We keep hearing the same complaint from labs that run 96-well PCR plates: evaporation at the edge wells, and seals that are a fight to get on and off in gloves. I want our own clear seal, single use, about 5 million a year. People put it on at the bench with nothing but a paddle or roller, and they must be able to see the liquid through it. Each well has to be sealed from its neighbours, even if the seal goes on 4 mm off centre either way. Contents are water-based buffers. It goes through a cycler with the wells at 98 °C under a flat lid at 105 °C pressing with 300 N, then into a -20 °C freezer. It must reach the user free of DNase, RNase and nucleic acid.

The plate is skirted, to ANSI/SLAS 1 and 4: footprint 127.76 x 85.48 mm, 12 x 8 wells at 9 mm pitch, centred. Well rims are 5.8 mm inside and 6.8 mm outside, and stand 0.5 mm above a flat deck of 123 x 81.5 mm with no raised outer edge. Users want somewhere dry to hold, at least 5 mm deep, and they want it still there after the run. But labs with stackers and robots can't have anything past the footprint once the seal is laid on centre. One product has to suit both, with no tools and no more than 10 N to change it over. Peeling should take 30 N at most, and the seal should come off in one piece.

We're a film converter with a clean room: slitting, laminating, printing, heat sealing, flat and rotary die cutting, pouch making. We buy coated films, foils, papers and adhesives by the roll, and have moulders and toolmakers nearby.

The designer's answer:

**What lifts the sheet, and what holds it down**

I start with the hot well, because it loads the seal most. Air closed in at 25 °C and heated to 98 °C reaches about 1.22 bar, and water vapour adds 0.94 bar. That is 2.16 bar absolute, so I take 1.2 bar gauge. On a 5.8 mm mouth it lifts with 0.12 x 26.4 = 3.2 N, and on 96 wells with 304 N. The lid pushes back with 300 N. So the lid carries nearly all of it, and the bond on the rims has to hold the rest while it is warm and soft.

Three kinds of closure could do this. A heat-sealed film needs a heated press, and the user has only a paddle. A mat with 96 plugs seals each well, but it cannot go on at all when it is 4 mm off. A flat sheet with adhesive over its whole underside doesn't care where the wells are: wherever a rim presses into it, it makes a ring seal. Each ring has 9.9 mm² of bond, about 950 mm² in all. I take the flat sheet.

The film must be clear, which rules out foil. Polyethylene melts too near the lid's 105 °C. Biaxially oriented polyester stays stiff there, so I choose it at 0.050 mm, corona-treated, with 0.041 mm of crosslinked acrylic pressure-sensitive adhesive. Rubbing down squeezes the adhesive by about 0.01 mm at the rims, a quarter of its thickness. The top stays plain and flat for the lid.

The outer rims reach 52.9 mm from the centre lengthwise and 34.9 mm across. A sheet 79.4 mm wide covers them with 4.8 mm to spare at each side, so 0.8 mm is left at the full 4 mm error. Lengthwise there is more room still.

**A grip that stays until it is in the way**

A dry strip inside the footprint would lie on the deck, with at most 2.4 mm past the deck's end for a glove to get under. Fixed handles fail the stackers. Separate stick-on handles would have to be placed 10 million times a year. So I make the sheet 139.7 mm long and let the same film run on past a tear line at each short end.

The tear lines are 125.1 mm apart. That is 1.33 mm inside the footprint at each end, yet 1.05 mm beyond the deck, so a torn sheet still has a free edge to pick at. Each end tab is then 7.3 mm deep and reaches 5.97 mm past the plate's base.

The tear line has two opposite jobs. As a handle, the tab must carry the peel. I estimate 0.3 N per mm for this adhesive on polypropylene, so the worst place is the border stuck across the deck: 79.4 x 0.3 = 24 N. Over a column of rims it is about 10 N. Peeled from a long side, with 123 mm stuck, it would take 37 N, so the tabs go on the short ends. As a throwaway, the tab must come off for under 10 N.

Scoring the film half through would leave 0.025 mm, and an error of 0.01 mm in rule height would change its strength by 40 %. Cutting right through in short slits depends on the rule's teeth instead. I use 74 slits at 1 mm pitch, with 0.5 mm bridges between them. At 175 MPa one bridge breaks at 0.5 x 0.05 x 175 = 4.4 N. A finger pinching 8 mm in the middle of the tab pulls on eight bridges, which bear 35 N even if the load doesn't spread. With 0.3 mm bridges they would bear only 21 N and the tab could come off in the hand. With 0.025 mm film it would be 17.5 N, which falls short too.

An open cut 2.45 mm long at each edge starts the tear, so the 75 bridges then break one at a time from a corner. The user pins the border with a finger and pulls the tab down over the deck's end, which keeps peel off the seal.

**Reaching the adhesive in gloves**

The adhesive needs a release liner to stay clean. A one-piece liner, flush with the film, means picking at a corner with a gloved nail. I divide it with two closed slits into a centre liner of 127 mm and two tab backings of 6.35 mm. The backings are meant to stay on for good and make the dry grips.

I put each slit 0.95 mm outside the tear line. When the tab is bent back it folds at the bridges, and the last 0.95 mm of the centre liner is left standing free to take hold of. With the slit on the tear line, no edge would stand out. Folding the film there takes 100 MPa x 37.5 mm x 0.05² / 4 = 2.34 N mm. At 4.125 mm, from the tear line to the middle of the backing, that is 0.57 N. The liner then strips at an estimated 0.8 N.

The liner is white siliconised kraft paper, 0.08 mm thick. Adhesive on silicone is the weakest joint in the stack, so the adhesive stays on the film.

**One stroke through all plies**

I buy the laminate as one roll, 145.7 mm wide: coated film on release paper that is already slit lengthwise, 127 mm apart. The sheet lies with its length across the roll, so both paper slits run straight down the web.

One steel-rule die cuts the outline through film and paper and perforates the film in the same stroke. The perforating rules are 0.08 mm lower than the outline rule, so the paper under them stays whole. Neither the slitting knife nor the rule removes material, so the paper slits and the outline need no gap. All plies come out flush and nothing is registered afterwards. The outer corners are R1.6 so the waste lifts off cleanly. The long teeth for the starter cuts end against the outline rule; if they ran on, they would cut the film of the 3 mm rungs of waste between sheets, and the lattice would break as it is wound away.

At 30 strokes a minute, 5 million sheets take about 2,780 hours, which one flat press can do on two shifts. A rotary die is there if volume grows.

The order is: laminate in, one stroke, strip the waste, inspect, stack and bag, all in the clean room. At the bench the user bends a tab, strips the centre liner, lowers the sheet by both tabs and rubs down the rims, then the border.

**Check against the brief**

- Clear, and applied with a paddle or roller: met.
- All wells covered at 4 mm off: met, with 0.8 mm left at the side. That leaves room for less than 1° of skew. Covered is not yet sealed: whether any well leaks into its neighbours at that offset is to be tested with dyed buffer, through a whole run.
- Evaporation at the edge wells: not shown. The loss from the outer wells has to be measured over a whole run, on centre and 4 mm off.
- On and off in gloves: not shown either, and to be tried with the tabs on and with them torn off, when only 1.05 mm of free edge is left at each end.
- Wells at 98 °C under a 300 N lid: to be tested. The lift is 304 N, so a cycler with a lighter lid leans on soft adhesive.
- Lid at 105 °C and freezer at -20 °C: to be tested on the bought laminate, which I specify for -40 to +120 °C. That is no rating for closed wells of water: at 120 °C they would lift the sheet with about 580 N.
- Inside the footprint without tabs: met on centre, by 1.33 mm at the ends and 3.04 mm at the sides. Larger placing errors use that up.
- Dry grip of 5 mm: met on centre, 6.35 mm at each end. With the sheet 4 mm off lengthwise, one tab reaches only 4.35 mm past the deck, and the user has to take the other. Only adhesive on silicone holds the backings, so whether they are still on after the run is open until hot lid and freezer have been tried; if they come off, the tabs need a backing that is bonded on. A bare strip of adhesive 0.95 mm wide remains beside each tear line, the price of the free liner edge.
- Tab off under 10 N: 4.4 N by calculation if the bridges break one at a time from a corner, to be tested.
- Peel of 30 N at most: 24 N by estimate, to be tested on real plates.
- Off in one piece: to be tested with the tab pulled by its middle, and missed when it is pulled by a corner, because it then tears off. A bridge that breaks under 10 N can't bear 24 N of peel alone, so I ask the buyer: will a seal do that comes off whole only by the middle of its tab? The model keeps this tear line for now, and I order no die before the answer.
- Free of DNase, RNase and nucleic acid: to be tested by batch.
- 5 million a year: met.

Two limits come with the choice of materials. Tough polyester is not meant to be pierced by pipette tips, and solvents such as DMSO or acetonitrile attack the adhesive.

design.py (build123d, millimetres) builds the pieces and their assembly, and ends with product, the parts list, where each made piece names the folder of its shop programs. Its other words: bodies: what moves as one, the first standing still; joins: how the copies of a body hold; joints: a tree, each at 0 in the pose drawn; after: joints that move first; loose: taken away before the rest moves; flexible: thin and springy; stops: copies that meet at the end of a range; order: each copy with the way it comes from, and how far; show: about six seconds of the product at work; beside: lies by the product; prop: only held or worked on; limbs: a latch, tab or flap that bends as part of its piece; yearly: how many are made in a year; spec: the ratings, loads, sizes and flows of such a product.

FILE: design.py
"""Adhesive sealing film for 96-well PCR plates, rubbed down on a filled plate with both tabs still on."""
from math import cos, degrees, radians, sin, sqrt, tan

from build123d import *


# Stock: one roll of coated, laminated film, which one die cuts through all plies
POLYESTER_T, ADHESIVE_T, PAPER_T = 0.05, 0.041, 0.08
LAMINATE = {
    "biaxially oriented polyester, corona-treated": POLYESTER_T,
    "crosslinked acrylic pressure-sensitive adhesive, coated on the polyester": ADHESIVE_T,
    "white release paper, silicone-coated toward the adhesive": PAPER_T,
}
FILM = "polyester film"  # the laminate's polyester with its coat of acrylic adhesive, too thin to be cut alone
PAPER = "kraft paper"  # the laminate's release paper with its coat of silicone
FILM_T = POLYESTER_T + ADHESIVE_T

# Sheet
SHEET_L, SHEET_W, CORNER_R = 139.7, 79.4, 1.6
BACKING_L = 6.35
LINER_L = SHEET_L - 2 * BACKING_L  # two closed slits part the liner from the backings
TEAR_SPAN = 125.1  # inside the SBS footprint, and inside the liner's ends, which a tab bares when it is bent back
SLITS, SLIT_PITCH, BRIDGE, SLIT_W = 74, 1, 0.5, 0.1  # micro-perforation
SLIT_L = SLIT_PITCH - BRIDGE
STARTER_L = (SHEET_W - SLITS * SLIT_PITCH - BRIDGE) / 2  # an open cut at each edge starts the tear
TEAR_X = TEAR_SPAN / 2
TAB_L = SHEET_L / 2 - TEAR_X
TAB_X, BACKING_X = (SHEET_L - TAB_L) / 2, (SHEET_L - BACKING_L) / 2  # middles of an end tab and of its backing

# Plate that the sheet seals: ANSI/SLAS 1 footprint, ANSI/SLAS 4 well places
BASE_L, BASE_W, BASE_R = 127.76, 85.48, 3.2
PITCH, COLUMNS, ROWS = 9, 12, 8
DECK_L, DECK_W, DECK_R, KEY_CORNER = 123, 81.5, 1, 4
NOTCH_W, NOTCH_DEPTH, END_NOTCH_SPAN, SIDE_NOTCH_SPAN = 4, 0.8, 54, 89
GATE_D, EJECTOR_D, EJECTOR_X, EJECTOR_PITCH, MARK_DEPTH = 2, 4, 57.5, 35, 0.15
MOUTH_D, RIM_D = 5.8, 6.8
PLATE_H, FLANGE_H, RIM_H, WALL = 16, 2.41, 0.5, 1.2
WELL_DEPTH, CONE_H, CONE_ANGLE, WELL_WALL = 14.5, 11, 17, 0.3
SAMPLE_H = 10  # 0.13 ml
DECK_H = PLATE_H - RIM_H
FLOOR_Z = PLATE_H - WELL_DEPTH
CONE_SLOPE = tan(radians(CONE_ANGLE / 2))
TIP_R = MOUTH_D / 2 - CONE_H * CONE_SLOPE

# Handling
FIELD_L, FIELD_W = 110, 75  # the sheet spans this field on the rims, and is rubbed onto the deck all round it
SLACK = 0.5  # a sheet that is only tacked on stands off the rims in waves
SINK = 0.01  # rubbed down, the rims squeeze the adhesive by a quarter
SEAL_Z = PLATE_H - SINK
PAPER_Z = SEAL_Z - PAPER_T
TAB_DOWN, TAB_BACK, TAB_UP = -90, 60, 180  # over the deck's end, to open the liner's slit, and back over the sheet
PINCH, STRIP_ANGLE = 8, 120  # a finger's width, and the angle at which the liner is peeled back
LINER_X = LINER_L * (1 - cos(radians(STRIP_ANGLE)))  # the stripped liner lies on the bench where that peel ends
HOVER = LINER_L * sin(radians(STRIP_ANGLE)) - PAPER_Z  # height above the rims at which it is stripped

# Forces and ratings
PEEL_N_PER_MM = 0.3  # estimate for acrylic on polypropylene: 24 N where the whole width lies on the deck
RELEASE_N = 0.8  # the liner's whole width, adhesive on silicone
FILM_MPA = 175  # polyester at break
YIELD_MPA, MODULUS_MPA = 100, 4000  # of the same polyester
BRIDGE_N = BRIDGE * POLYESTER_T * FILM_MPA  # from a corner the bridges break singly, at 4.4 N; the eight in a pinch bear 35 N
PADDLE_N, LID_N = 50, 300
SERVICE_C = [-40, 120]  # of film and adhesive, under a heated lid of 105 C; the wells stay below boiling
WELL_BAR = 1.2  # in a well at 98 C; the cycler's lid takes 300 of the 304 N that lift the sheet, the ring seals the rest


def slit_places():
    return GridLocations(TEAR_SPAN, SLIT_PITCH, 2, SLITS)


def starter_places():
    return GridLocations(TEAR_SPAN, SHEET_W, 2, 2)


def well_places():
    return GridLocations(PITCH, PITCH, COLUMNS, ROWS)


def perforations():
    """Both tear lines. The film runs on unbroken through the bridges between the slits."""
    with BuildSketch() as slits:
        with slit_places():
            SlotOverall(SLIT_L, SLIT_W, rotation=90)
        with starter_places():
            SlotOverall(2 * STARTER_L, SLIT_W, rotation=90)
    return slits.sketch


def make_face_film():
    """The sheet between its tear lines: polyester with adhesive underneath, which closes each well with a ring seal on its rim."""
    with BuildPart() as film:
        with BuildSketch():
            Rectangle(TEAR_SPAN, SHEET_W)
            add(perforations(), mode=Mode.SUBTRACT)
        extrude(amount=FILM_T)
    return film.part


def make_end_tab():
    """The same film beyond a tear line: a handle that hangs on the bridges until it is torn off."""
    with BuildPart() as tab:
        with BuildSketch() as strip:
            Rectangle(TAB_L, SHEET_W)
            fillet(strip.vertices().group_by(Axis.X)[-1], CORNER_R)
            with Locations((-TAB_X, 0)):
                add(perforations(), mode=Mode.SUBTRACT)
        extrude(amount=FILM_T)
    return tab.part


def make_tab_backing():
    """The end of the liner that stays on a tab and keeps gloves off the adhesive."""
    with BuildPart() as backing:
        with BuildSketch() as strip:
            Rectangle(BACKING_L, SHEET_W)
            fillet(strip.vertices().group_by(Axis.X)[-1], CORNER_R)
        extrude(amount=PAPER_T)
    return backing.part


def make_centre_liner():
    """Covers the adhesive between the tab backings until the sheet is used."""
    with BuildPart() as liner:
        with BuildSketch():
            Rectangle(LINER_L, SHEET_W)
        extrude(amount=PAPER_T)
    return liner.part


def make_pcr_plate():
    with BuildPart() as well:
        with BuildSketch(Plane.XZ):
            Polygon((0, FLOOR_Z), (0, FLOOR_Z - WELL_WALL), (TIP_R + WELL_WALL, FLOOR_Z - WELL_WALL),
                    (MOUTH_D / 2 + WELL_WALL, FLOOR_Z + CONE_H), (RIM_D / 2, DECK_H - WALL), (RIM_D / 2, PLATE_H),
                    (MOUTH_D / 2, PLATE_H), (MOUTH_D / 2, FLOOR_Z + CONE_H), (TIP_R, FLOOR_Z), align=None)
        revolve(axis=Axis.Z)
    with BuildPart() as plate:
        with BuildSketch():  # flange
            RectangleRounded(BASE_L, BASE_W, BASE_R)
        extrude(amount=FLANGE_H)
        with BuildSketch() as deck:  # the cut corner marks well H12
            Rectangle(DECK_L, DECK_W)
            chamfer(deck.vertices().group_by(Axis.X)[-1].sort_by(Axis.Y)[0], KEY_CORNER)
            fillet(deck.vertices(), DECK_R)
        extrude(amount=DECK_H)
        with BuildSketch():  # hollow skirt
            offset(deck.sketch, -WALL, kind=Kind.INTERSECTION)
        extrude(amount=DECK_H - WALL, mode=Mode.SUBTRACT)
        with BuildSketch(Plane.XY.offset(FLANGE_H)):  # notches in the deck's edge
            with GridLocations(DECK_L, END_NOTCH_SPAN, 2, 2):
                Rectangle(2 * NOTCH_DEPTH, NOTCH_W)
            with GridLocations(SIDE_NOTCH_SPAN, DECK_W, 2, 2):
                Rectangle(NOTCH_W, 2 * NOTCH_DEPTH)
        extrude(amount=DECK_H, mode=Mode.SUBTRACT)
        with BuildSketch(Plane.XY.offset(DECK_H)):  # gate and ejector marks
            with GridLocations(COLUMNS * PITCH / 2, ROWS * PITCH / 2, 2, 2):
                Circle(GATE_D / 2)
            with GridLocations(2 * EJECTOR_X, EJECTOR_PITCH, 2, 3):
                Circle(EJECTOR_D / 2)
        extrude(amount=-MARK_DEPTH, mode=Mode.SUBTRACT)
        with well_places():
            Hole(RIM_D / 2)
            add(well.part)
    return plate.part


def make_sample():
    with BuildPart() as sample:
        Cone(TIP_R, TIP_R + SAMPLE_H * CONE_SLOPE, SAMPLE_H, align=(Align.CENTER, Align.CENTER, Align.MIN))
    return sample.part


if __name__ == "__main__":
    tab, backing, sample = make_end_tab(), make_tab_backing(), make_sample()
    ends = Rot(0, 0, 180), Rot(0, 0, 0)
    assembly = Compound(children=[
        Pos(0, 0, SEAL_Z) * make_face_film(),  # Face film-1
        *[end * Pos(TAB_X, 0, SEAL_Z) * tab for end in ends],  # End tab
        *[end * Pos(BACKING_X, 0, PAPER_Z) * backing for end in ends],  # Tab backing
        Pos(LINER_X, 0, 0) * make_centre_liner(),  # Centre liner-1
        Pos(0, 0, 0) * make_pcr_plate(),  # PCR plate-1
        *[Pos(0, 0, FLOOR_Z) * place * sample for place in well_places()],  # Sample
    ])


def tab_hinge(name, side):
    """The film folds either way at the bridges of a tear line; tab and face film are one web there, so they have no join."""
    return {"name": name, "type": "hinge", "on": "sheet", "moves": name, "flexes": "Face film-1",
            "at": [side * TEAR_X, 0, SEAL_Z + FILM_T], "axis": [0, -side, 0], "range": [TAB_DOWN, TAB_UP]}


def slit_curve():
    """Bent back, a tab lifts off the liner's silicone from the slit to the tear line, and then creases at its bridges."""
    stiffness = MODULUS_MPA * SHEET_W * POLYESTER_T**3 / 12
    release = sqrt(2 * stiffness * RELEASE_N / (1 - cos(radians(STRIP_ANGLE))))
    crease = YIELD_MPA * (SLITS + 1) * BRIDGE * POLYESTER_T**2 / 4
    lap, arm = TAB_L - BACKING_L, BACKING_X - TEAR_X
    stages = (release, lap / 10), (release, lap), (crease, lap)  # moment, and length of film that has come free
    curve = [[degrees(moment * free / stiffness), moment / (BACKING_L / 2 + free)] for moment, free in stages]
    return [[0, 0], *curve, [TAB_BACK, crease / arm]]


def peel_curve():
    """Pulled straight up, the tab rises as far as the peel line runs; the force follows the width that is stuck on that line."""
    sides, chord = SHEET_W - FIELD_W, sqrt(RIM_D**2 - MOUTH_D**2)
    rim = [(-RIM_D / 2, 0), (-MOUTH_D / 2, chord), (0, RIM_D - MOUTH_D), (MOUTH_D / 2, chord), (RIM_D / 2, 0)]
    half = [(-DECK_L / 2, 0), (DECK_R - DECK_L / 2, SHEET_W), (-FIELD_L / 2, SHEET_W)]
    half += [((n - (COLUMNS - 1) / 2) * PITCH + x, sides + ROWS * width) for n in range(COLUMNS // 2) for x, width in rim]
    widths = half + [(-x, width) for x, width in reversed(half)]
    return [[0, 0], *([BACKING_X + x, width * PEEL_N_PER_MM] for x, width in widths)]


TABS, BACKINGS = ["End tab-1", "End tab-2"], ["Tab backing-1", "Tab backing-2"]
LEFT_TAB, RIGHT_TAB = map(list, zip(TABS, BACKINGS))
LINER_WAY = Vector(-LINER_X, 0, PAPER_Z + HOVER)  # from the bench to its seat under the lifted sheet
LINER_ON = LINER_WAY.length
LINER_END = LINER_X - LINER_L / 2
AS_SOLD = {"lift": HOVER, "strip": LINER_ON}  # the sheet in the hand, its liner on
PEEL_RUN = BACKING_X + DECK_L / 2
LEFT_GRIP, RIGHT_CORNER = [-BACKING_X, 0, SEAL_Z], [BACKING_X, (SHEET_W - PINCH) / 2, SEAL_Z]

product = {
    "name": "Adhesive sealing film for PCR plates",
    "yearly": 5_000_000,
    "pieces": {
        # Film, tabs, backings and liner leave the die as one sheet, in one stroke; they are pieces because use parts them
        "Face film": {"folder": "face_film", "material": FILM, "finish": "clear", "flexible": True},
        "End tab": {"folder": "end_tab", "material": FILM, "finish": "clear", "flexible": True},
        "Tab backing": {"folder": "tab_backing", "material": PAPER, "finish": "white"},
        "Centre liner": {"folder": "centre_liner", "material": PAPER, "finish": "white"},
        "PCR plate": {"bought": "96-well PCR plate, skirted", "material": "PP medical", "finish": "#a8acb4 plastic", "prop": True},
        "Sample": {"bought": "dyed buffer, 0.13 ml", "material": "water", "finish": "#b8a410", "grams": 0.13, "prop": True},
    },
    "bodies": {"plate": ["PCR plate-1"], "sheet": ["Face film-1"], "left tab": LEFT_TAB, "right tab": RIGHT_TAB,
               "liner": ["Centre liner-1"]},
    "joins": [[*LEFT_TAB, "glue"], [*RIGHT_TAB, "glue"]],  # by the film's own pressure-sensitive adhesive
    "joints": [
        {"name": "lift", "type": "slide", "on": "plate", "moves": "sheet", "at": [0, 0, SEAL_Z], "axis": [0, 0, 1],
         "range": [0, PEEL_RUN], "loose": True},
        tab_hinge("left tab", -1),
        tab_hinge("right tab", 1),
        {"name": "strip", "type": "slide", "on": "plate", "moves": "liner", "at": [LINER_X, 0, 0], "axis": list(LINER_WAY.normalized()),
         "range": [0, LINER_ON], "loose": True, "after": {"lift": HOVER}},
    ],
    "stops": [{"joint": "strip", "at": LINER_ON, "between": ["Centre liner-1", "Face film-1"]}],
    "limbs": [
        {"name": "liner end", "of": "Centre liner-1", "box": [[-LINER_L, -SHEET_W, -1], [PINCH - LINER_L / 2, SHEET_W, 1]],
         "at": [LINER_END + PINCH, 0, 0], "axis": [0, -1, 0], "range": [0, STRIP_ANGLE], "after": AS_SOLD},
    ],
    "beside": ["Centre liner-1"],
    "order": [
        # The plies meet on the roll: the liner lies on the adhesive between the backings, as sold, until the user strips it
        {"group": "sheet", "steps": [
            {"put": ["Face film-1"]},
            {"put": TABS, "from": [0, 0, -1], "travel": PAPER_Z},  # one web with the face film, never laid on by themselves
            {"put": BACKINGS, "from": [0, 0, -1], "travel": PAPER_Z},
            {"put": ["Centre liner-1"], "path": [[-LINER_X, 0, 0], [0, 0, PAPER_Z], [0, 0, -PAPER_Z]]}]},
        {"put": ["PCR plate-1"]},
        {"put": [f"Sample-{n + 1}" for n in range(COLUMNS * ROWS)], "from": [0, 0, 1], "travel": PLATE_H},
        {"put": ["@sheet"], "from": [0, 0, 1], "travel": HOVER},
    ],
    "show": [
        {"move": {"left tab": TAB_BACK}, "seconds": 0.5},
        {"move": {"lift": HOVER, "left tab": 0}, "seconds": 1.1},
        {"move": AS_SOLD, "seconds": 0.6},
        {"move": {"left tab": TAB_BACK, "liner end": STRIP_ANGLE}, "seconds": 0.8},
        {"move": {"strip": 0, "left tab": 0, "liner end": 0}, "seconds": 1.5},
        {"move": {"lift": 0}, "seconds": 1.5},
    ],
    "spec": {
        "size": [SHEET_L, None, None], "celsius": SERVICE_C,
        "mates": [["PCR plate-1", "SBS plate"], ["PCR plate-1", "wells 96"]],
        "wetted": ["Face film-1"], "meets": ["water"], "range_c": SERVICE_C, "bar": WELL_BAR,
        # Paddle and lid press the film onto the rims; the tabs overhang and bear none of it
        "loads": [{"on": "Face film-1", "newtons": n, "way": [0, 0, -1], "at": [0, 0, SEAL_Z + FILM_T]} for n in (PADDLE_N, LID_N)],
        "acts": [
            # On the sheet as sold: the backing stays on its tab, and only the liner's end parts from the adhesive
            {"act": "bend tab back to open the slit", "joint": "left tab", "from": 0, "to": TAB_BACK, "grip": "Tab backing-1",
             "at": LEFT_GRIP, "hold": "Face film-1", "by": ["adhesive on the release liner", "Face film-1"],
             "curve": slit_curve(), "source": "worked"},
            {"act": "pick up the liner's end", "joint": "liner end", "from": 0, "to": STRIP_ANGLE, "grip": "Centre liner-1",
             "at": [LINER_END, 0, 0], "hold": "Tab backing-1", "by": ["adhesive"],
             "curve": [[0, 0], [STRIP_ANGLE / 4, RELEASE_N], [STRIP_ANGLE, RELEASE_N]], "source": "estimated"},
            {"act": "strip liner", "joint": "strip", "from": LINER_ON, "to": 0, "grip": "Centre liner-1",
             "at": [LINER_END + PINCH / 2, 0, 0], "hold": "Tab backing-1", "by": ["adhesive"],
             "curve": [[LINER_ON, RELEASE_N], [PINCH, RELEASE_N], [0, 0]], "source": "estimated"},
            # Both hands keep the sheet taut between its tabs
            {"act": "lay sheet on the rims", "joint": "lift", "from": HOVER, "to": SINK, "grip": "Tab backing-1",
             "at": LEFT_GRIP, "hold": "Tab backing-2", "by": ["adhesive"],
             "curve": [[HOVER, 0], [1, 0], [SINK, 1]], "source": "estimated"},
            {"act": "rub sheet down", "joint": "lift", "from": SLACK, "to": 0, "grip": "Face film-1",
             "at": [0, 0, SEAL_Z + FILM_T], "hold": "PCR plate-1", "by": ["adhesive"],
             "curve": [[SLACK, 0], [SINK, 1], [0, PADDLE_N]], "source": "estimated"},
            # A finger pins the border while a tab that is in the way is pulled down over the deck's end, so that nothing peels.
            {"act": "fold and tear tab", "joint": "right tab", "from": 0, "to": TAB_DOWN, "grip": "Tab backing-2",
             "at": RIGHT_CORNER, "hold": "Face film-1", "by": ["perforation bridges"],
             "curve": [[0, 0], [TAB_DOWN / 2, 0.2], [TAB_DOWN * 2 / 3, BRIDGE_N], [TAB_DOWN, BRIDGE_N]], "source": "worked"},
            # By the middle of a tab that was left on
            {"act": "seal peel", "joint": "lift", "from": 0, "to": PEEL_RUN, "grip": "Tab backing-1",
             "at": LEFT_GRIP, "hold": "PCR plate-1", "by": ["adhesive"], "curve": peel_curve(), "source": "worked"},
        ],
    },
}
